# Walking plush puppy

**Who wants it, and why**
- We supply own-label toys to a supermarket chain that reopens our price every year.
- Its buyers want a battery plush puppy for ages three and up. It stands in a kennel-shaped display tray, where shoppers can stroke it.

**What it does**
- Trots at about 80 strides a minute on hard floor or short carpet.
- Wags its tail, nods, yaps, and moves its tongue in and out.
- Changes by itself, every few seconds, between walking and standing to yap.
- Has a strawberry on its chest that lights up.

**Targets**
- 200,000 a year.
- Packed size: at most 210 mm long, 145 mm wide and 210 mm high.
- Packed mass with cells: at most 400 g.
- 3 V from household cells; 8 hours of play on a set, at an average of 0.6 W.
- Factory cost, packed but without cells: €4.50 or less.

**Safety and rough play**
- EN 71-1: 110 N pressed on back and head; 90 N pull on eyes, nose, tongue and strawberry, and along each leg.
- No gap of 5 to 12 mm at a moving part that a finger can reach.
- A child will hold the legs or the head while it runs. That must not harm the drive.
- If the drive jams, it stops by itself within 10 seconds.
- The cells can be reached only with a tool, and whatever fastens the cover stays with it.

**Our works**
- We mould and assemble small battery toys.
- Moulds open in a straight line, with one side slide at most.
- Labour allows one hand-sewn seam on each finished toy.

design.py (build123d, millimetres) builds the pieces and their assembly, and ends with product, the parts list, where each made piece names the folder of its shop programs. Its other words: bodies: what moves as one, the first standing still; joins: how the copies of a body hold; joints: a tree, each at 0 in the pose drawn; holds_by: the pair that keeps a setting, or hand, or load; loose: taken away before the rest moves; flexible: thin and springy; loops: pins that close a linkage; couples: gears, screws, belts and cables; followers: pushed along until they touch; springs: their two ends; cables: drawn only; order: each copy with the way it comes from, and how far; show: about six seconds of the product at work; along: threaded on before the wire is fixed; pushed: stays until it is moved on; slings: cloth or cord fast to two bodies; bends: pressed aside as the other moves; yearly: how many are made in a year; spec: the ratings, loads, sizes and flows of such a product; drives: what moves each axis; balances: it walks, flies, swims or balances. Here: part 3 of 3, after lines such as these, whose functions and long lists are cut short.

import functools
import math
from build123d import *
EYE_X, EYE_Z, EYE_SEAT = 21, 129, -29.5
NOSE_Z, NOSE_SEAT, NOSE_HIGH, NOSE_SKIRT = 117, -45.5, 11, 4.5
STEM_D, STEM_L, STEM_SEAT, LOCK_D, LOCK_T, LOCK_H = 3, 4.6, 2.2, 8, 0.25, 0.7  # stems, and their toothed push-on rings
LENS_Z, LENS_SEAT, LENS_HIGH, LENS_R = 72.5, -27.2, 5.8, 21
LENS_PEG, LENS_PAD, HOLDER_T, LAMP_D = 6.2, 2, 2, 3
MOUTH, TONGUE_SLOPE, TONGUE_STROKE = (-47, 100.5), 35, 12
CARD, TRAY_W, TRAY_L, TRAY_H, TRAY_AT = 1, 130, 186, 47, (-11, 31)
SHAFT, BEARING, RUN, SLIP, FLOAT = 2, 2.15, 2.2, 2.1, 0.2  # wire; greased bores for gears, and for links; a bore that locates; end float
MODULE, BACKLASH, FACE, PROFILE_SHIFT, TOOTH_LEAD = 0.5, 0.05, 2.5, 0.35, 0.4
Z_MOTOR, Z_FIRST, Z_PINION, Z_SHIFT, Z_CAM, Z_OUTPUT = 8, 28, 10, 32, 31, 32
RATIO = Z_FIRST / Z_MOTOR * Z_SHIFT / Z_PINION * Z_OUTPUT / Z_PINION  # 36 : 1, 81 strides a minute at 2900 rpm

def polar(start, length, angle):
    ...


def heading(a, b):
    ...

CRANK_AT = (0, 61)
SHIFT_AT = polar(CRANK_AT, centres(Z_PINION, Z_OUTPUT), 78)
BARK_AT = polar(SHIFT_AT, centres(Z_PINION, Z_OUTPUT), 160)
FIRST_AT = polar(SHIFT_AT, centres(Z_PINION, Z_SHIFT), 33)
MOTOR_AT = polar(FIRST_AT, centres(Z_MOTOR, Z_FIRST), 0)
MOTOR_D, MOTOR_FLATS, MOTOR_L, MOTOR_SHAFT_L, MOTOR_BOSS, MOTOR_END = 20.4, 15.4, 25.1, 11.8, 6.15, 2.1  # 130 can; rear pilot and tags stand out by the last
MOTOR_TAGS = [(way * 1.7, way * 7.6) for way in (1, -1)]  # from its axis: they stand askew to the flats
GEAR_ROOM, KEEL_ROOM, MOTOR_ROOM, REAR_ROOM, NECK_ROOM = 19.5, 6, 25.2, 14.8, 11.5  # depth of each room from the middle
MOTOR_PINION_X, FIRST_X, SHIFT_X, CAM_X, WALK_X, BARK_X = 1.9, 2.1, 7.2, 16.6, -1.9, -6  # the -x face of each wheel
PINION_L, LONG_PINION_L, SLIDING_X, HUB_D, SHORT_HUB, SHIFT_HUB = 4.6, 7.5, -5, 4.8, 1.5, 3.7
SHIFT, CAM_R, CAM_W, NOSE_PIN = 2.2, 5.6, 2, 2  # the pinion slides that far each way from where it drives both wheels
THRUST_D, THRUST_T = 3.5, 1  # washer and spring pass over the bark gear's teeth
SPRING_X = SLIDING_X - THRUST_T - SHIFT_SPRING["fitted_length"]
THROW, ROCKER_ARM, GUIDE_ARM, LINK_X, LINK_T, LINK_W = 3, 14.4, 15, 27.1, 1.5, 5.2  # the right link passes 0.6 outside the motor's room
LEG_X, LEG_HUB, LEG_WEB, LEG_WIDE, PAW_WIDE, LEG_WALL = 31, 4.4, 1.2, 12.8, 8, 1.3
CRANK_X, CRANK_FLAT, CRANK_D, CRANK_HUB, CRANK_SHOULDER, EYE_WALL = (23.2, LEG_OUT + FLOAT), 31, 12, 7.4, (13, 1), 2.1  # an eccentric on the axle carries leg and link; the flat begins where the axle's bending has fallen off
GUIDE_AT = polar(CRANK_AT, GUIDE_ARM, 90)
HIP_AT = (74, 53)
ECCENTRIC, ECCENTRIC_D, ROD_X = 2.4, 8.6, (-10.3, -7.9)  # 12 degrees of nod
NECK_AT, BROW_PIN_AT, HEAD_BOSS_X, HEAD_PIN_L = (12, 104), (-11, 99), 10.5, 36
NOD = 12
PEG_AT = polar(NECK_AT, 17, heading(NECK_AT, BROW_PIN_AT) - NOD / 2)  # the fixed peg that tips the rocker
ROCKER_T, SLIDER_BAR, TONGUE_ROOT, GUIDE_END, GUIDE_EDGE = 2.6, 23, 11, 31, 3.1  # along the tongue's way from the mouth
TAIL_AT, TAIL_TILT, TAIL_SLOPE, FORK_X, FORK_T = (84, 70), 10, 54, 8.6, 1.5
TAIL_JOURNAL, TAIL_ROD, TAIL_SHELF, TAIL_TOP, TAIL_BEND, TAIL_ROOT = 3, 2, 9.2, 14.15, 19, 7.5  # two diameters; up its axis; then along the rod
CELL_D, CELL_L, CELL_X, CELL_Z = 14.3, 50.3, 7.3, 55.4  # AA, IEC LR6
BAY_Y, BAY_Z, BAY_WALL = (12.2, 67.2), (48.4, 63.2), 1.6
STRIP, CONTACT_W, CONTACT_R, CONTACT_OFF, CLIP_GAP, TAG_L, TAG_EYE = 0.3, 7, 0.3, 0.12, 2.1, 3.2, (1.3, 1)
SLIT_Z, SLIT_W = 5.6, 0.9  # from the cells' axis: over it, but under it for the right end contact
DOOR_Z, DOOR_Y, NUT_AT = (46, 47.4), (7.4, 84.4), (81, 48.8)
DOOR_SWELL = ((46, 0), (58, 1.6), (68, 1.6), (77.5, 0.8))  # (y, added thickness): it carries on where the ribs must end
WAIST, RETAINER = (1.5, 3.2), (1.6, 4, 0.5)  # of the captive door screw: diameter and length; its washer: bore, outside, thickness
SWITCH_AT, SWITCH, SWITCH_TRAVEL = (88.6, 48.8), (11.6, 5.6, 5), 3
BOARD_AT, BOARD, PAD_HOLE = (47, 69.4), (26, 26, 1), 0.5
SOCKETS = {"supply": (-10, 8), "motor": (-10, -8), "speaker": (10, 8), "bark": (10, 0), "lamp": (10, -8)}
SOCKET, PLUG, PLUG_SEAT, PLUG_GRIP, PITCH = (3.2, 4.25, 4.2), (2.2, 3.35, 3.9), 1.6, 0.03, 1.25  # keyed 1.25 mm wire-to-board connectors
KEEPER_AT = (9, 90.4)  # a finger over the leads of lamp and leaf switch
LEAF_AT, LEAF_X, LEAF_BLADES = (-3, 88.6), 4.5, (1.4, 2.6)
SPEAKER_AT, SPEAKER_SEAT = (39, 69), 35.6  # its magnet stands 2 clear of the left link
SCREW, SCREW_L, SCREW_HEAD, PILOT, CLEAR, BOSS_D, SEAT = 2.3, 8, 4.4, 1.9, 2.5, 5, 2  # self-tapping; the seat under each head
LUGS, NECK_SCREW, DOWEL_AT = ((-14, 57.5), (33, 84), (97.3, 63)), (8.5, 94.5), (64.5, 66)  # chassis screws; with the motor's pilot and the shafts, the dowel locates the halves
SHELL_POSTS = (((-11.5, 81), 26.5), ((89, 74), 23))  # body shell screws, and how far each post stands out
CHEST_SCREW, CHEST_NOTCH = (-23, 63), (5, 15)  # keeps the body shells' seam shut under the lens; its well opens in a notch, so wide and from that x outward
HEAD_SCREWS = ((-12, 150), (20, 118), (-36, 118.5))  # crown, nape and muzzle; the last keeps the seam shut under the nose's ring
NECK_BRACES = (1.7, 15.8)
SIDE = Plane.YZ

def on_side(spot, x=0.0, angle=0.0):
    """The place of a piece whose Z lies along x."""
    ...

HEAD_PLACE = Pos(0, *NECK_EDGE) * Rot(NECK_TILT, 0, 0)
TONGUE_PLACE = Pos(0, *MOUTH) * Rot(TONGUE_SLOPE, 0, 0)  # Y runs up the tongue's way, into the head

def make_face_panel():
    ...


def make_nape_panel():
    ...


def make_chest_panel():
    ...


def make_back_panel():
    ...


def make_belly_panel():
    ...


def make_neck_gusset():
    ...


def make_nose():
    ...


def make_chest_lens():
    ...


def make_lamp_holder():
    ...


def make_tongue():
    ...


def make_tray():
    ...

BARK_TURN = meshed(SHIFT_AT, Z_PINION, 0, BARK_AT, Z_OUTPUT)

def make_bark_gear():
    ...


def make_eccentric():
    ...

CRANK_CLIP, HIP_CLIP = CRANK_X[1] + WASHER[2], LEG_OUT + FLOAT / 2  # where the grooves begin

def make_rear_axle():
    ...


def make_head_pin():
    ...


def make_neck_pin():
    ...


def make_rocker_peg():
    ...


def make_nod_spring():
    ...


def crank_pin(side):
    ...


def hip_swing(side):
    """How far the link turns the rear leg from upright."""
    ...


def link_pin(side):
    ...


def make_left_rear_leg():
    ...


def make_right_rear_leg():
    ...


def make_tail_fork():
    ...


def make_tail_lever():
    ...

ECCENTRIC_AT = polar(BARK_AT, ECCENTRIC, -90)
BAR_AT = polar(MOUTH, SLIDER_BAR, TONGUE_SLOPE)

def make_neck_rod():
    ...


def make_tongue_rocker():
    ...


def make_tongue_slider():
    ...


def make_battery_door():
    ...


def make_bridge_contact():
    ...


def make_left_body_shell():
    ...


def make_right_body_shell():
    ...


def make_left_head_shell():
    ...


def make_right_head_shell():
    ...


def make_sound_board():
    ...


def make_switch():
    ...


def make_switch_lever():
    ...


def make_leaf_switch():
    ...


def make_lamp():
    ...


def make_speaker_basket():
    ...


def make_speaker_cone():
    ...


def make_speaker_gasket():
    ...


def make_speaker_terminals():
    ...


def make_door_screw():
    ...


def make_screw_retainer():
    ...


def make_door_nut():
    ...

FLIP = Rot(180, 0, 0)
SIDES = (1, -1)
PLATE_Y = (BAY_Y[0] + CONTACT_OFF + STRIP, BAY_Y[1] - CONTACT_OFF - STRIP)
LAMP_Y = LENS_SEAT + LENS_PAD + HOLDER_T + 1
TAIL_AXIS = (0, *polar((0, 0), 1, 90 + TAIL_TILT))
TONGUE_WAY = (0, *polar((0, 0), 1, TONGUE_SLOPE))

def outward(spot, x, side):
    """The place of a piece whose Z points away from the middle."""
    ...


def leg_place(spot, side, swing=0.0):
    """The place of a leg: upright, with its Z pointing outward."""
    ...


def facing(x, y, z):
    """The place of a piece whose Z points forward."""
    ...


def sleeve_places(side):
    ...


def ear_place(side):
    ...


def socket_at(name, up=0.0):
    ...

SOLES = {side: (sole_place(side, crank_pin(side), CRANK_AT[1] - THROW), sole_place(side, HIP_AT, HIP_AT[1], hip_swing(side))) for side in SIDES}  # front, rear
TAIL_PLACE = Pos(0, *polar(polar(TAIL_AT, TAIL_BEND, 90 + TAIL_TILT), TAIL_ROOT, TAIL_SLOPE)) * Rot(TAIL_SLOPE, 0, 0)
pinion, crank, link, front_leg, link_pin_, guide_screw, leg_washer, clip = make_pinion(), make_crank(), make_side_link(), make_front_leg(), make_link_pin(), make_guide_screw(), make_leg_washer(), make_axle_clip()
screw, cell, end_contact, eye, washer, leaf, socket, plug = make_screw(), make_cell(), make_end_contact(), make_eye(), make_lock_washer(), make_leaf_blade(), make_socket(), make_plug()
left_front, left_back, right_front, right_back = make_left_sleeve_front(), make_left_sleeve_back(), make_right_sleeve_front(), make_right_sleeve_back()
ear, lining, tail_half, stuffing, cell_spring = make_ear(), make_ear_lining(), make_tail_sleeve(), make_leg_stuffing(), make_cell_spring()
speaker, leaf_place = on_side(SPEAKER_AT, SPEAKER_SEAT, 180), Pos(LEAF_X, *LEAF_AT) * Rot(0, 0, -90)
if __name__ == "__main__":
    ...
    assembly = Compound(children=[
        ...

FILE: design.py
        on_side(BARK_AT, BARK_X + FACE, BARK_TURN) * FLIP * make_bark_gear(),  # Bark gear-1
        on_side(BARK_AT, BARK_X) * FLIP * make_eccentric(),  # Eccentric-1
        on_side(BARK_AT, BARK_X + FACE + SHORT_HUB) * make_nod_spring(),  # Nod spring-1
        on_side(ECCENTRIC_AT, ROD_X[0]) * make_neck_rod(),  # Neck rod-1
        *[outward(CRANK_AT, CRANK_X[0], side) * crank for side in SIDES],  # Crank
        *[on_side(crank_pin(side), side * (LINK_X + LINK_T / 2) - LINK_T / 2, heading(crank_pin(side), link_pin(side))) * link for side in SIDES],  # Side link
        *[leg_place(crank_pin(side), side) * front_leg for side in SIDES],  # Front leg
        *[outward(CRANK_AT, CRANK_X[1], side) * leg_washer for side in SIDES],  # Leg washer
        *[outward(spot, x, side) * clip for spot, x in ((CRANK_AT, CRANK_CLIP), (HIP_AT, HIP_CLIP)) for side in SIDES],  # Axle clip
        *[outward(GUIDE_AT, LEG_X + LEG_HUB / 2 + FLOAT, side) * guide_screw for side in SIDES],  # Guide screw
        on_side(HIP_AT) * make_rear_axle(),  # Rear axle-1
        leg_place(HIP_AT, 1, hip_swing(1)) * make_left_rear_leg(),  # Left rear leg-1
        leg_place(HIP_AT, -1, hip_swing(-1)) * make_right_rear_leg(),  # Right rear leg-1
        *[outward(link_pin(side), LINK_X - FLOAT, side) * FLIP * link_pin_ for side in SIDES],  # Link pin
        on_side(HIP_AT, FORK_X - FORK_T / 2) * make_tail_fork(),  # Tail fork-1
        on_side(TAIL_AT) * make_tail_lever(),  # Tail lever-1
        Pos(0, BAY_Y[0], CELL_Z) * make_bridge_contact(),  # Bridge contact-1
        Pos(CELL_X, BAY_Y[1], CELL_Z) * Rot(0, 0, 180) * end_contact,  # End contact-1
        Pos(-CELL_X, BAY_Y[1], CELL_Z) * FLIP * end_contact,  # End contact-2
        Pos(-CELL_X, PLATE_Y[0], CELL_Z) * Rot(-90, 0, 0) * cell_spring,  # Cell spring-1
        Pos(CELL_X, PLATE_Y[1], CELL_Z) * Rot(90, 0, 0) * cell_spring,  # Cell spring-2
        Pos(CELL_X, PLATE_Y[0] + CELL_L, CELL_Z) * Rot(90, 0, 0) * cell,  # Cell-1
        Pos(-CELL_X, PLATE_Y[1] - CELL_L, CELL_Z) * Rot(-90, 0, 0) * cell,  # Cell-2
        Pos(0, 0, DOOR_Z[0]) * make_battery_door(),  # Battery door-1
        Pos(0, *NUT_AT) * make_door_nut(),  # Door nut-1
        Pos(0, NUT_AT[0], DOOR_Z[0] - DOOR_SWELL[-1][1]) * FLIP * make_door_screw(),  # Door screw-1
        Pos(0, NUT_AT[0], DOOR_Z[1] - RETAINER[2] - FLOAT) * make_screw_retainer(),  # Screw retainer-1
        Pos(0, *SWITCH_AT) * make_switch(),  # Switch-1
        Pos(SWITCH_TRAVEL / 2, *SWITCH_AT) * make_switch_lever(),  # Switch lever-1
        Pos(0, *BOARD_AT) * make_sound_board(),  # Sound board-1
        *[Pos(socket_at(name)) * socket for name in SOCKETS],  # Socket
        *[Pos(socket_at(name, PLUG_SEAT)) * plug for name in SOCKETS],  # Plug
        leaf_place * make_leaf_switch(),  # Leaf switch-1
        *[leaf_place * Pos(0, 0, up) * leaf for up in LEAF_BLADES],  # Leaf blade
        *[outward(lug, SEAT, -1) * screw for lug in LUGS],  # Screw
        SIDE.location * make_left_body_shell(),  # Left body shell-1
        SIDE.location * make_right_body_shell(),  # Right body shell-1
        *[outward(spot, out + SEAT, side) * screw for side in SIDES for spot, out in SHELL_POSTS],  # Screw
        speaker * make_speaker_basket(),  # Speaker basket-1
        speaker * make_speaker_cone(),  # Speaker cone-1
        speaker * make_speaker_gasket(),  # Speaker gasket-1
        speaker * make_speaker_terminals(),  # Speaker terminals-1
        facing(0, LENS_SEAT, LENS_Z) * make_chest_lens(),  # Chest lens-1
        facing(0, LENS_SEAT + LENS_PAD, LENS_Z) * FLIP * make_lamp_holder(),  # Lamp holder-1
        facing(0, LAMP_Y, LENS_Z) * make_lamp(),  # Lamp-1
        SIDE.location * make_left_head_shell(),  # Left head shell-1
        SIDE.location * make_right_head_shell(),  # Right head shell-1
        on_side(NECK_AT) * make_neck_pin(),  # Neck pin-1
        on_side(BROW_PIN_AT) * make_head_pin(),  # Head pin-1
        on_side(PEG_AT) * make_rocker_peg(),  # Rocker peg-1
        *[outward(spot, SEAT, -1) * screw for spot in (*HEAD_SCREWS, NECK_SCREW, CHEST_SCREW)],  # Screw
        on_side(BROW_PIN_AT, -ROCKER_T / 2) * make_tongue_rocker(),  # Tongue rocker-1
        TONGUE_PLACE * make_tongue_slider(),  # Tongue slider-1
        TONGUE_PLACE * make_tongue(),  # Tongue-1
        *[facing(side * EYE_X, EYE_SEAT, EYE_Z) * eye for side in SIDES],  # Eye
        facing(0, NOSE_SEAT, NOSE_Z) * make_nose(),  # Nose-1
        *[facing(x, y + STEM_SEAT, z) * FLIP * washer for x, y, z in ((EYE_X, EYE_SEAT, EYE_Z), (-EYE_X, EYE_SEAT, EYE_Z), (0, NOSE_SEAT, NOSE_Z))],  # Lock washer
        *[facing(side * LENS_PEG, LENS_SEAT + LENS_PAD + HOLDER_T, LENS_Z) * FLIP * washer for side in SIDES],  # Lock washer
        HEAD_PLACE * make_face_panel(),  # Face panel-1
        HEAD_PLACE * make_nape_panel(),  # Nape panel-1
        HEAD_PLACE * make_neck_gusset(),  # Neck gusset-1
        *[ear_place(side) * ear for side in SIDES],  # Ear
        *[ear_place(side) * lining for side in SIDES],  # Ear lining
        Pos(0, 0, 0) * make_chest_panel(),  # Chest panel-1
        Pos(0, 0, 0) * make_back_panel(),  # Back panel-1
        Pos(0, 0, 0) * make_belly_panel(),  # Belly panel-1
        *[place * left_front for place in sleeve_places(1)],  # Left sleeve front
        *[place * left_back for place in sleeve_places(1)],  # Left sleeve back
        *[place * right_front for place in sleeve_places(-1)],  # Right sleeve front
        *[place * right_back for place in sleeve_places(-1)],  # Right sleeve back
        *[sole * stuffing for side in SIDES for sole in SOLES[side]],  # Leg stuffing
        *[TAIL_PLACE * Rot(0, turn, 0) * tail_half for turn in (90, -90)],  # Tail sleeve
        Pos(*TRAY_AT, 0) * make_tray(),  # Tray-1
    ])

X, LEFT, RIGHT, UP, DOWN, FORE, AFT = (1, 0, 0), (1, 0, 0), (-1, 0, 0), (0, 0, 1), (0, 0, -1), (0, -1, 0), (0, 1, 0)
FUR, WHITE, GEAR = "#bcb0aa fabric", "#e4e0d8 plastic", "#f2efe6 plastic"
PIN_STEEL = "bolt steel 23MnB4"


def made(material, finish, *names, **more):
    return {name: {"folder": name.lower().replace(" ", "_"), "material": material, "finish": finish, **more} for name in names}


def hinge(name, on, moves, spot, x=0.0, **more):
    return {"name": name, "type": "hinge", "on": on, "moves": moves, "at": [x, *spot], "axis": X, **more}


def put(way, travel, *copies):
    return {"put": list(copies), "from": way, "travel": travel}


def group(name, first, *steps):
    return {"group": name, "steps": [{"put": first.split(", ")}, *steps]}


def lead(colour, *points):
    """A 28 AWG lead through points."""
    way = lambda a, b: [round(v, 3) for v in (Vector(b) - Vector(a)).normalized()]
    return {"d": 0.9, "finish": f"{colour} plastic", "through": [["frame", list(p), way(points[max(k - 1, 0)], points[min(k + 1, len(points) - 1)])] for k, p in enumerate(points)]}


def from_plug(colour, name, pin, *points):
    x, y, z = socket_at(name)
    return lead(colour, *[(x, y + pin * PITCH / 2, z + up) for up in (PLUG_SEAT / 2, PLUG_SEAT + PLUG[2] - 1, PLUG_SEAT + PLUG[2] + 1)], *points)


def past_neck(x):
    """Over the two braces of the neck's box, and under the finger between them."""
    over = 98 - (x - NECK_ROOM) * 1.05
    return [(x, NECK_BRACES[1] + 7, over - 1), (x, NECK_BRACES[1], over + 0.6), (x, KEEPER_AT[0], KEEPER_AT[1] - 1.8), (x, NECK_BRACES[0], over + 0.6)]


def to_motor(k):
    """Round to a tag of the motor, and in along it."""
    y, z = MOTOR_AT[0] + MOTOR_TAGS[k][0], MOTOR_AT[1] + MOTOR_TAGS[k][1]
    return [(-MOTOR_L - MOTOR_END - out, y + aft, z) for out, aft in ((2.5, 1.5), (0, 0))]


def sleeves(hand, k):
    return [f"{hand} sleeve {half}-{k}" for half in ("front", "back")]


def tapping(d, start, end):
    return [{"male": True, "d": d, "pitch": -1, "from": [0, 0, -start], "to": [0, 0, -end]}]


MOTOR_NAME, SWITCH_NAME, LEAF_NAME = "brushed DC motor 130, knurled shaft, 3 V, 3600 rpm, 0.53 A stalled", "slide switch SPDT 11.6 x 5.6, 3 mm travel, 1 A", "leaf switch, normally open, 0.1 A"
SPEAKER_NAME, SPEAKER_PARTS = "small loudspeaker 28 x 5, 8 ohm, 0.5 W", [f"Speaker {part}-1" for part in ("basket", "cone", "gasket", "terminals")]
LEGS = (("Front leg-1", "left front leg", "Left", 1), ("Left rear leg-1", "left rear leg", "Left", 2), ("Front leg-2", "right front leg", "Right", 1), ("Right rear leg-1", "right rear leg", "Right", 2))  # leg, its body, its sleeve
TAG_Y, TAG_UP, SWITCH_TAG_Z = PLATE_Y[1] + CLIP_GAP + 2 * STRIP, SLIT_Z - TAG_L + TAG_EYE[0], SWITCH_AT[1] + SWITCH[2] + 4

product = {
    "name": "Plush walking puppy",
    "yearly": 200000,
    "pieces": {
        **made("fabric", FUR, "Face panel", "Nape panel", "Neck gusset", "Ear", "Ear lining", "Chest panel", "Back panel", "Belly panel", "Left sleeve front", "Left sleeve back", "Right sleeve front", "Right sleeve back", "Tail sleeve"),
        **made("ABS", "#0b0b10 plastic", "Eye", "Nose"),
        **made("PC", "#4c0b20 plastic", "Chest lens"),
        **made("TPE", "#ff4672 plastic", "Tongue"),
        **made("PP", "#ff4672 plastic", "Tongue slider"),
        **made("card", "#c8a8a4 card", "Tray"),
        **made("ABS", "#e6d3a8 plastic", "Left chassis", "Right chassis", "Battery door"),

        **made("ABS", WHITE, "Left body shell", "Right body shell", "Left head shell", "Right head shell", "Front leg", "Left rear leg", "Right rear leg", "Lamp holder"),
        **made("acetal (POM)", GEAR, "First gear", "Shift gear", "Walk gear", "Bark gear", "Cam gear", "Ratchet", "Eccentric", "Collar", "Thrust washer", "Crank", "Tail fork"),
        **made("PA6", GEAR, "Motor pinion", "Pinion", "Neck rod", "Tongue rocker", "Tail lever"),
        **made(PIN_STEEL, "nickel steel", "First shaft", "Shift shaft", "Bark shaft", "Crank axle", "Rear axle", "Head pin", "Neck pin", "Rocker peg"),
        **made("brass C260", "brass", "Link pin"),
        **made("steel DC01", "zinc steel", "Side link"),
        **made("steel DC01", "nickel steel", "Bridge contact", "End contact"),
        **made("spring steel", "nickel steel", "Cell spring"),
        **made("spring steel", "steel", "Shift spring", "Clutch spring", "Nod spring"),
        **made("FR4", "green", "Sound board"),
        "Motor": {"bought": MOTOR_NAME, "material": "steel", "finish": "zinc steel", "grams": 23.1},
        "Motor shaft": {"bought": MOTOR_NAME, "material": "steel", "finish": "steel", "grams": 0.9},
        "Cell": {"bought": "CELL AA", "grams": 23},
        "Switch": {"bought": SWITCH_NAME, "material": "steel", "finish": "zinc steel", "grams": 0.8},
        "Switch lever": {"bought": SWITCH_NAME, "material": "pom", "finish": "black plastic", "grams": 0.1},
        "Leaf switch": {"bought": LEAF_NAME, "material": "ABS", "finish": "black plastic", "grams": 0.2},
        "Leaf blade": {"bought": LEAF_NAME, "material": "phosphor bronze", "finish": "brass", "grams": 0.05, "flexible": True},
        "Speaker basket": {"bought": SPEAKER_NAME, "material": "zinc steel", "finish": "zinc steel", "grams": 5.2},
        "Speaker cone": {"bought": SPEAKER_NAME, "material": "paper or polyester film", "finish": "black", "grams": 0.16, "flexible": True},
        "Speaker gasket": {"bought": SPEAKER_NAME, "material": "grey board", "finish": "grey", "grams": 0.08},
        "Speaker terminals": {"bought": SPEAKER_NAME, "material": "epoxy board with solder pads", "finish": "green", "grams": 0.03},
        "Lamp": {"bought": "red LED 3 mm, 20 mA, leads clipped", "material": "epoxy", "finish": "red plastic", "grams": 0.1},
        "Lock washer": {"bought": "toothed push-on retaining clip for a 3 mm shaft, 8 x 0.25", "material": "spring steel", "finish": "blackened steel", "grams": 0.08},
        "Screw": {"bought": "TAPPING 2.3x8"},
        "Guide screw": {"bought": "self-tapping screw 2.3 x 8, with a 7 mm washer head", "material": "steel", "finish": "zinc steel", "grams": 0.5, "threads": tapping(SCREW, 0, SCREW_L)},
        "Door screw": {"bought": "captive pan head screw M2 x 6, waisted to 1.5", "material": "steel", "finish": "zinc steel", "grams": 0.2, "threads": [{"male": True, "d": 2, "pitch": 0.4, "from": [0, 0, -WAIST[1]], "to": [0, 0, -6]}]},
        "Screw retainer": {"bought": "nylon retaining washer for an M2 captive screw, 1.6 x 4 x 0.5", "material": "PA6", "finish": "white plastic", "grams": 0.01, "flexible": True},
        "Leg washer": {"bought": "large washer for M3.5, ISO 7093, 3.7 x 11 x 0.8", "material": "steel", "finish": "zinc steel", "grams": 0.5},
        "Axle clip": {"bought": "E-clip for a 2.8 mm groove, 6.4 x 0.4", "material": "spring steel", "finish": "blackened steel", "grams": 0.05, "flexible": True},
        "Socket": {"bought": "keyed wire-to-board header, 1.25 mm, 2 pins, upright, 1 A", "material": "PA6", "finish": "white plastic", "grams": 0.05},
        "Plug": {"bought": "keyed crimp plug, 1.25 mm, 2 pins, 1 A", "material": "PA6", "finish": "white plastic", "grams": 0.04},
        "Leg stuffing": {"bought": "polyester fibre wadding", "material": "felt", "finish": "white fabric", "grams": 0.4},
        "Door nut": {"bought": "ISO4032 M2"},
    },
    "bodies": {
        "tray": ["Tray-1"],
        "frame": ["Right chassis-1", "Left chassis-1", "Motor-1", "Shift spring-1", "Guide screw-1", "Guide screw-2", "Rocker peg-1", "Bridge contact-1", "End contact-1", "End contact-2", "Cell spring-1", "Cell spring-2", "Cell-1", "Cell-2",
                  "Battery door-1", "Door nut-1", "Door screw-1", "Screw retainer-1", "Switch-1", "Sound board-1", *[f"{part}-{k}" for part in ("Socket", "Plug") for k in range(1, 6)], "Leaf switch-1", "Leaf blade-1", "Leaf blade-2",
                  *[f"Screw-{k}" for k in (*range(1, 8), 11, 12)], "Left body shell-1", "Right body shell-1", *SPEAKER_PARTS,
                  "Chest lens-1", "Lamp holder-1", "Lamp-1", "Lock washer-4", "Lock washer-5", "Chest panel-1", "Back panel-1", "Belly panel-1"],
        "rotor": ["Motor shaft-1", "Motor pinion-1"],
        "first gear": ["First shaft-1", "First gear-1", "Pinion-1"],
        "thrust washer": ["Thrust washer-1"],
        "shift gear": ["Shift shaft-1", "Shift gear-1", "Pinion-2", "Collar-1"],
        "cam gear": ["Cam gear-1"],
        "crank": ["Crank axle-1", "Walk gear-1", "Ratchet-1", "Clutch spring-1", "Crank-1", "Crank-2", "Leg washer-1", "Leg washer-2", "Axle clip-1", "Axle clip-2"],  # the walk gear slips on its ratchet when a leg is held
        "bark gear": ["Bark shaft-1", "Bark gear-1", "Eccentric-1", "Nod spring-1"],  # and the bark gear on the eccentric when the head is held
        "neck rod": ["Neck rod-1"],
        "left front leg": ["Front leg-1", "Leg stuffing-1", *sleeves("Left", 1)],
        "right front leg": ["Front leg-2", "Leg stuffing-3", *sleeves("Right", 1)],
        "left link": ["Side link-1"],
        "right link": ["Side link-2"],
        "left rear leg": ["Left rear leg-1", "Leg stuffing-2", *sleeves("Left", 2), "Link pin-1", "Rear axle-1", "Tail fork-1", "Axle clip-3", "Axle clip-4"],
        "right rear leg": ["Right rear leg-1", "Leg stuffing-4", *sleeves("Right", 2), "Link pin-2"],
        "tail": ["Tail lever-1", "Tail sleeve-1", "Tail sleeve-2"],
        "head": ["Right head shell-1", "Left head shell-1", "Neck pin-1", "Head pin-1", "Screw-8", "Screw-9", "Screw-10", "Eye-1", "Eye-2", "Nose-1", "Lock washer-1", "Lock washer-2", "Lock washer-3",
                 "Face panel-1", "Nape panel-1", "Neck gusset-1", "Ear-1", "Ear-2", "Ear lining-1", "Ear lining-2"],
        "rocker": ["Tongue rocker-1"],
        "tongue": ["Tongue slider-1", "Tongue-1"],
        "switch lever": ["Switch lever-1"],
    },
    "joins": [
        *[[a, b, "press"] for a, others in {
            "Motor shaft-1": ["Motor pinion-1"], "First shaft-1": ["First gear-1", "Pinion-1"], "Shift shaft-1": ["Shift gear-1", "Pinion-2", "Collar-1"], "Bark shaft-1": ["Eccentric-1"],
            "Crank axle-1": ["Ratchet-1", "Crank-1", "Crank-2"], "Tail fork-1": ["Rear axle-1", "Left rear leg-1"], "Link pin-1": ["Left rear leg-1"], "Link pin-2": ["Right rear leg-1"],
            "Right chassis-1": ["Rocker peg-1"], "Right head shell-1": ["Neck pin-1", "Head pin-1"]}.items() for b in others],
        *[[f"Lock washer-{k}", stem, "clamp"] for k, stem in enumerate(("Eye-1", "Eye-2", "Nose-1", "Chest lens-1", "Chest lens-1"), 1)],
        *[[f"Axle clip-{k}", axle, "clamp"] for k, axle in enumerate(("Crank axle-1", "Crank axle-1", "Rear axle-1", "Rear axle-1"), 1)],
        ["Tongue-1", "Tongue slider-1", "overmould"],
        ["Cell spring-1", "Bridge contact-1", "solder"], ["Cell spring-2", "End contact-1", "solder"],
        *[join for k in range(1, 6) for join in ([f"Socket-{k}", "Sound board-1", "solder"], [f"Plug-{k}", f"Socket-{k}", "press"])],
        # The glue is hot melt, which lets go when it is warmed.
        *[[a, b, "glue"] for a, b in (("Sound board-1", "Left chassis-1"), ("Lamp-1", "Lamp holder-1"), ("Speaker gasket-1", "Left body shell-1"), ("Leaf switch-1", "Left chassis-1"),
                                     ("Belly panel-1", "Left body shell-1"), ("Belly panel-1", "Right body shell-1"), ("Back panel-1", "Left body shell-1"), ("Face panel-1", "Left head shell-1"), ("Face panel-1", "Right head shell-1"),
                                     ("Tail sleeve-1", "Tail lever-1"), *[(sleeves(*which)[0], leg) for leg, _, *which in LEGS])],
        *[[a, b, "sew"] for a, others in {
            "Back panel-1": ["Belly panel-1", "Chest panel-1", "Neck gusset-1", "Tail sleeve-1", "Tail sleeve-2"], "Face panel-1": ["Nape panel-1", "Neck gusset-1"],
            "Belly panel-1": ["Chest panel-1", *[half for _, _, *which in LEGS for half in sleeves(*which)]], "Nape panel-1": ["Neck gusset-1", "Ear lining-1", "Ear lining-2"],
            "Tail sleeve-1": ["Tail sleeve-2"], "Ear-1": ["Ear lining-1"], "Ear-2": ["Ear lining-2"]}.items() for b in others],
        *[[*sleeves(*which), "sew"] for _, _, *which in LEGS],
    ],
    "slings": [["Neck gusset-1", "frame", "head"], *[[f"Tail sleeve-{k}", "frame", "tail"] for k in (1, 2)], *[[half, "frame", body] for _, body, *which in LEGS for half in sleeves(*which)]],
    "joints": [
        {"name": "unpack", "type": "slide", "on": "tray", "moves": "frame", "at": [0, TRAY_AT[1], CARD], "axis": UP, "range": [0, TRAY_H + 3], "loose": True},
        hinge("walk", "frame", "crank", CRANK_AT),
        {"name": "shift", "type": "slide", "on": "frame", "moves": "thrust washer", "at": [SLIDING_X, *SHIFT_AT], "axis": X, "range": [-SHIFT, SHIFT]},
        hinge("second", "thrust washer", "shift gear", SHIFT_AT, SLIDING_X),
        hinge("mode cam", "frame", "cam gear", SHIFT_AT, CAM_X),
        hinge("first", "frame", "first gear", FIRST_AT),
        hinge("motor", "frame", "rotor", MOTOR_AT),
        hinge("bark", "frame", "bark gear", BARK_AT),
        hinge("rod", "bark gear", "neck rod", ECCENTRIC_AT, sum(ROD_X) / 2),
        hinge("neck", "frame", "head", NECK_AT, range=[-NOD, 0.2]),
        hinge("rocker", "head", "rocker", BROW_PIN_AT, range=[-31, 0.5]),
        {"name": "tongue", "type": "slide", "on": "head", "moves": "tongue", "at": [0, *BAR_AT], "axis": TONGUE_WAY, "range": [-0.2, TONGUE_STROKE]},
        *[joint for side, hand in zip(SIDES, ("left", "right")) for joint in (
            hinge(f"{hand} shoulder", "crank", f"{hand} front leg", crank_pin(side), side * LEG_X),
            hinge(f"{hand} link", "crank", f"{hand} link", crank_pin(side), side * LINK_X),
            hinge(f"{hand} hip", "frame", f"{hand} rear leg", HIP_AT, side * LEG_X, range=[-13.5, 13.5]))],
        {"name": "wag", "type": "hinge", "on": "frame", "moves": "tail", "at": [0, *polar(TAIL_AT, TAIL_SHELF + 3, 90 + TAIL_TILT)], "axis": TAIL_AXIS, "range": [-23, 23]},
        {"name": "power", "type": "slide", "on": "frame", "moves": "switch lever", "at": [0, *SWITCH_AT], "axis": RIGHT, "range": [0, SWITCH_TRAVEL], "holds_by": ["Switch-1", "Switch lever-1"]},
    ],
    "loops": [
        *[loop for side, hand in zip(SIDES, ("left", "right")) for loop in (
            {"type": "slot", "between": [f"{hand} front leg", "frame"], "at": [side * LEG_X, *GUIDE_AT], "axis": X, "along": UP},
            {"between": [f"{hand} link", f"{hand} rear leg"], "at": [side * (LINK_X + LINK_T / 2), *link_pin(side)], "axis": X})],
        {"between": ["neck rod", "head"], "at": [sum(ROD_X) / 2, *BROW_PIN_AT], "axis": X},
        {"type": "slot", "between": ["rocker", "frame"], "at": [0, *PEG_AT], "axis": X, "along": [0, *polar((0, 0), 1, heading(BROW_PIN_AT, PEG_AT))]},
        {"type": "slot", "between": ["rocker", "tongue"], "at": [0, *BAR_AT], "axis": X, "along": [0, *polar((0, 0), 1, heading(BROW_PIN_AT, BAR_AT))]},
    ],
    "couples": [
        {"follows": "second", "drive": "walk", "ratio": -Z_OUTPUT / Z_PINION, "between": ["Pinion-2", "Walk gear-1"]},
        {"follows": "bark", "drive": "second", "ratio": -Z_PINION / Z_OUTPUT, "between": ["Bark gear-1", "Pinion-2"]},
        {"follows": "first", "drive": "second", "ratio": -Z_SHIFT / Z_PINION, "between": ["First gear-1", "Shift gear-1"]},
        {"follows": "mode cam", "drive": "first", "ratio": -Z_PINION / Z_CAM, "between": ["Cam gear-1", "Pinion-1"]},
        {"follows": "motor", "drive": "first", "ratio": -Z_FIRST / Z_MOTOR, "between": ["Motor pinion-1", "First gear-1"]},
    ],
    "followers": [{"joint": "shift", "between": ["Shift gear-1", "Cam gear-1"], "toward": 1}, {"joint": "wag", "between": ["Tail lever-1", "Tail fork-1"], "pushed": True}],
    "springs": [{"copy": "Shift spring-1", "from": ["frame", [SPRING_X, *SHIFT_AT]], "to": ["thrust washer", [SLIDING_X - THRUST_T, *SHIFT_AT]]}],
    "bends": [["Leaf blade-1", "Neck rod-1"], ["Leaf blade-2", "Neck rod-1"]],  # the rod lifts the lower blade, and that one the upper
    "drives": [{"joint": "walk", "by": ["Motor-1", "Motor shaft-1"], "rated": 0.013, "peak": 0.037, "speed": round(2900 * 6 / RATIO)}],  # the peak is where the legs' clutch slips; the nod has its own, and with both slipping the motor still turns
    "balances": True,  # it walks; it also stands by itself, on a slope of 15 degrees
    # One rail: 3 V from two AA cells, 0.2 A running and 0.8 A at its peaks. Plus runs through the slide switch, which stops everything, to the board's 0.75 A resettable fuse.
    # Behind the fuse: the lamp through 100 ohm, and the sound chip, whose transistor drives the speaker and whose 5 A MOSFET runs the motor (0.12 A; 0.53 A stalled; a diode and 100 nF across it).
    # The leaf switch goes to the chip's input. It closes at each nod; if it has not changed for 5 s the train is jammed, and the chip stops the motor until the switch is worked again.
    # Each unit comes with a pair of 28 AWG leads and a keyed plug. No lead crosses a joint; there are no brakes or encoders.
    # The motor's leads are threaded through the right chassis before their crimps go into the plug. With plus on the red one it turns clockwise, seen from its shaft; the cam runs only that way.
    "cables": [
        lead("red", (-CELL_X, TAG_Y, CELL_Z - TAG_UP), (-7, 70.8, 55), (-6.6, 73, 61), (-4, 80, 63.5), (-0.5, 87, 62), (0, SWITCH_AT[0], SWITCH_TAG_Z)),
        from_plug("red", "supply", 1, (-6, 60.5, 78), (-1.5, 66, 74), (-1.2, 71, 72.6), (-4, 79, 70), (-4, 87, 64), (-3.4, SWITCH_AT[0], SWITCH_TAG_Z)),
        from_plug("black", "supply", -1, (-5, 57, 79.5), (0.5, 63.5, 76), (1.1, 69, 73), (3, 72.5, 68.5), (6, 71.4, 63), (CELL_X, TAG_Y, CELL_Z + TAG_UP)),
        from_plug("red", "motor", -1, (-14, 37, 80.5), (-24, 35, 80.5), (-29.5, 29, 82.5), *to_motor(0)),
        from_plug("black", "motor", 1, (-14, 40, 80), (-24, 37, 76), (-29.5, 29, 72), *to_motor(1)),
        from_plug("yellow", "bark", -1, (13, 39, 84), *past_neck(16), (14.5, LEAF_AT[0] + 1.3, 91.6), (LEAF_X + 7.5, LEAF_AT[0] + 1.3, LEAF_AT[1] + 2.3)),
        from_plug("yellow", "bark", 1, (14, 40, 84.5), *past_neck(17), (15.5, LEAF_AT[0] - 1, 91.2), (LEAF_X + 7.5, LEAF_AT[0] - 1.3, LEAF_AT[1] + 2.3)),
        from_plug("black", "lamp", -1, (15, 33, 84), *past_neck(18), (16, -8, 88.6), (11, -14, 86.4), (8.5, -19.3, 81.5), (5.5, -20.3, 76), (1.4, LAMP_Y + 2.5, LENS_Z)),
        from_plug("red", "lamp", 1, (16, 34, 84), *past_neck(19), (16.5, -9.5, 88.2), (5, -14.5, 86.4), (-4, -19.3, 81.5), (-5, -20.3, 76), (-1.4, LAMP_Y + 2.5, LENS_Z)),
        from_plug("blue", "speaker", 1, (14, 55, 80.5), (24, 47, 80), (SPEAKER_SEAT - 4, SPEAKER_AT[0] + 1.4, SPEAKER_AT[1] + 8.9)),
        from_plug("blue", "speaker", -1, (14, 52.5, 80), (24, 42, 79.5), (SPEAKER_SEAT - 4, SPEAKER_AT[0] - 1.4, SPEAKER_AT[1] + 8.9)),
    ],
    "order": [
        {"put": ["Right chassis-1"]}, put(LEFT, 10, "Rocker peg-1"),
        group("motor", "Motor-1, Motor shaft-1", put(LEFT, 12, "Motor pinion-1")), put(LEFT, 35, "@motor"),
        group("bark", "Bark shaft-1", put(RIGHT, 20, "Nod spring-1"), put(RIGHT, 16, "Bark gear-1"), put(RIGHT, 20, "Eccentric-1"), put(RIGHT, 16, "Neck rod-1")), put(LEFT, 28, "@bark"),
        group("crank", "Crank axle-1", put(LEFT, 50, "Clutch spring-1"), put(LEFT, 45, "Walk gear-1"), put(LEFT, 50, "Ratchet-1")), put(LEFT, 48, "@crank"),
        group("first", "First shaft-1", put(RIGHT, 43, "First gear-1"), put(LEFT, 9, "Pinion-1")), put(LEFT, 36, "@first"),
        group("shift", "Shift shaft-1", put(LEFT, 23, "Shift gear-1"), put(RIGHT, 23, "Pinion-2"), put(RIGHT, 19, "Thrust washer-1"), put(RIGHT, 19, "Shift spring-1")), put(LEFT, 46, "@shift"),
        put(RIGHT, 6, "Collar-1"),
        put(LEFT, 13, "Cam gear-1"),
        put(LEFT, 10, "Tail lever-1"),
        group("rear axle", "Rear axle-1", put(LEFT, 33, "Tail fork-1")), put(LEFT, 48, "@rear axle"),
        group("bridge", "Bridge contact-1", put(AFT, 3, "Cell spring-1")), put(LEFT, 15, "@bridge", "End contact-2", "Door nut-1"),
        group("switch", "Switch-1, Switch lever-1"), put(LEFT, 12, "@switch"),
        group("minus", "End contact-1", put(FORE, 3, "Cell spring-2")), group("left chassis", "Left chassis-1", put(RIGHT, 14, "@minus")), put(LEFT, 42, "@left chassis"),
        put(RIGHT, 42, "Screw-1", "Screw-2", "Screw-3", "Screw-11"),
        group("board", "Sound board-1", put(UP, 4, *[f"Socket-{k}" for k in range(1, 6)])), put(LEFT, 28, "@board"),
        group("leaf switch", "Leaf switch-1, Leaf blade-1, Leaf blade-2"), put(LEFT, 32, "@leaf switch"),
        put(UP, 25, *[f"Plug-{k}" for k in range(1, 6)]),
        *[step for k, way, hand in ((1, LEFT, "Left"), (2, RIGHT, "Right")) for step in (
            put(way, 18, f"Crank-{k}"),
            group(f"{hand} rear leg", f"{hand} rear leg-1", put([-v for v in way], 14, f"Side link-{k}"), put([-v for v in way], 14, f"Link pin-{k}")), put(way, 20, f"@{hand} rear leg"),
            put(way, 16, f"Front leg-{k}"), put(way, 14, f"Leg washer-{k}", f"Guide screw-{k}"), put(AFT, 10, f"Axle clip-{k}", f"Axle clip-{k + 2}"))],
        group("speaker", ", ".join(SPEAKER_PARTS)),
        group("left shell", "Left body shell-1", put(RIGHT, 38, "@speaker")), put(LEFT, 42, "@left shell"),
        group("chest lamp", "Lamp holder-1", put(AFT, 8, "Lamp-1"), put(FORE, 10, "Chest lens-1"), put(AFT, 5, "Lock washer-4", "Lock washer-5")), put(RIGHT, 45, "@chest lamp"),
        put(RIGHT, 42, "Right body shell-1"),
        put(LEFT, 22, "Screw-4", "Screw-5"), put(RIGHT, 22, "Screw-6", "Screw-7"), put(RIGHT, 40, "Screw-12"),
        # The right half of the head hangs on its neck pin, and the tongue's drive is laid into it in the open.
        group("right head", "Right head shell-1", put(FORE, 16, "Eye-2"), put(AFT, 4, "Lock washer-2"), put(LEFT, 25, "Neck pin-1")), put(RIGHT, 36, "@right head"),
        put(LEFT, 40, "Head pin-1"),
        group("tongue", "Tongue slider-1", put([-v for v in TONGUE_WAY], 16, "Tongue-1")), put(LEFT, 36, "@tongue"),
        put(LEFT, 24, "Tongue rocker-1"),
        group("nose", "Nose-1", put(AFT, 5, "Lock washer-3")), put(LEFT, 20, "@nose"),
        group("left head", "Left head shell-1", put(FORE, 16, "Eye-1"), put(AFT, 4, "Lock washer-1")), put(LEFT, 30, "@left head"),
        put(RIGHT, 40, "Screw-8", "Screw-9", "Screw-10"),
        put(DOWN, 45, *[f"Leg stuffing-{k}" for k in range(1, 5)]),
        # The skin is sewn inside out, with nothing stiff in it, and turned. It is drawn on by the left flank seam, which is then closed by hand.
        group("skin", "Back panel-1", put(FORE, 20, "Chest panel-1"), put(DOWN, 20, "Belly panel-1"), *[put(DOWN, 30, half) for _, _, *which in LEGS for half in sleeves(*which)], put(LEFT, 20, "Tail sleeve-1"), put(RIGHT, 20, "Tail sleeve-2"),
              put(UP, 20, "Neck gusset-1"), put(UP, 20, "Face panel-1"), put(UP, 20, "Nape panel-1"), put(LEFT, 20, "Ear lining-1"), put(LEFT, 20, "Ear-1"), put(RIGHT, 20, "Ear lining-2"), put(RIGHT, 20, "Ear-2")),
        put(UP, 170, "@skin"),
        put(DOWN, 65, "Cell-1", "Cell-2"),
        group("door", "Battery door-1", put(UP, 6, "Screw retainer-1")), {"put": ["@door"], "path": [[0, 2.8, 0], [0, 0, -50]]},
        put(DOWN, 10, "Door screw-1"),  # it is driven through its washer, which then hangs in its waist
        put(DOWN, 50, "Tray-1"),
    ],
    "show": [{"move": {"unpack": TRAY_H + 3}, "seconds": 0.8}, {"move": {"power": SWITCH_TRAVEL}, "seconds": 0.3}, {"light": True, "seconds": 0.3}, {"move": {"walk": 1080}, "seconds": 5, "steady": True}],
    "spec": {
        "grams": 315, "volts": 3, "watts": 0.6, "run_hours": 8,
        # EN 71-1: compression, and the pull on what a child can grip.
        "loads": [{"on": "Back panel-1", "newtons": 110, "way": DOWN}, {"on": "Left head shell-1", "newtons": 110, "way": DOWN, "at": [3, NECK_AT[0], 160]}, *[{"on": part, "newtons": 90, "way": FORE} for part in ("Eye-1", "Eye-2", "Nose-1", "Chest lens-1")],
                  {"on": "Tongue-1", "newtons": 90, "way": [-v for v in TONGUE_WAY]}, *[{"on": leg, "newtons": 90, "way": DOWN} for leg in ("Front leg-1", "Left rear leg-1")]],
    },
}
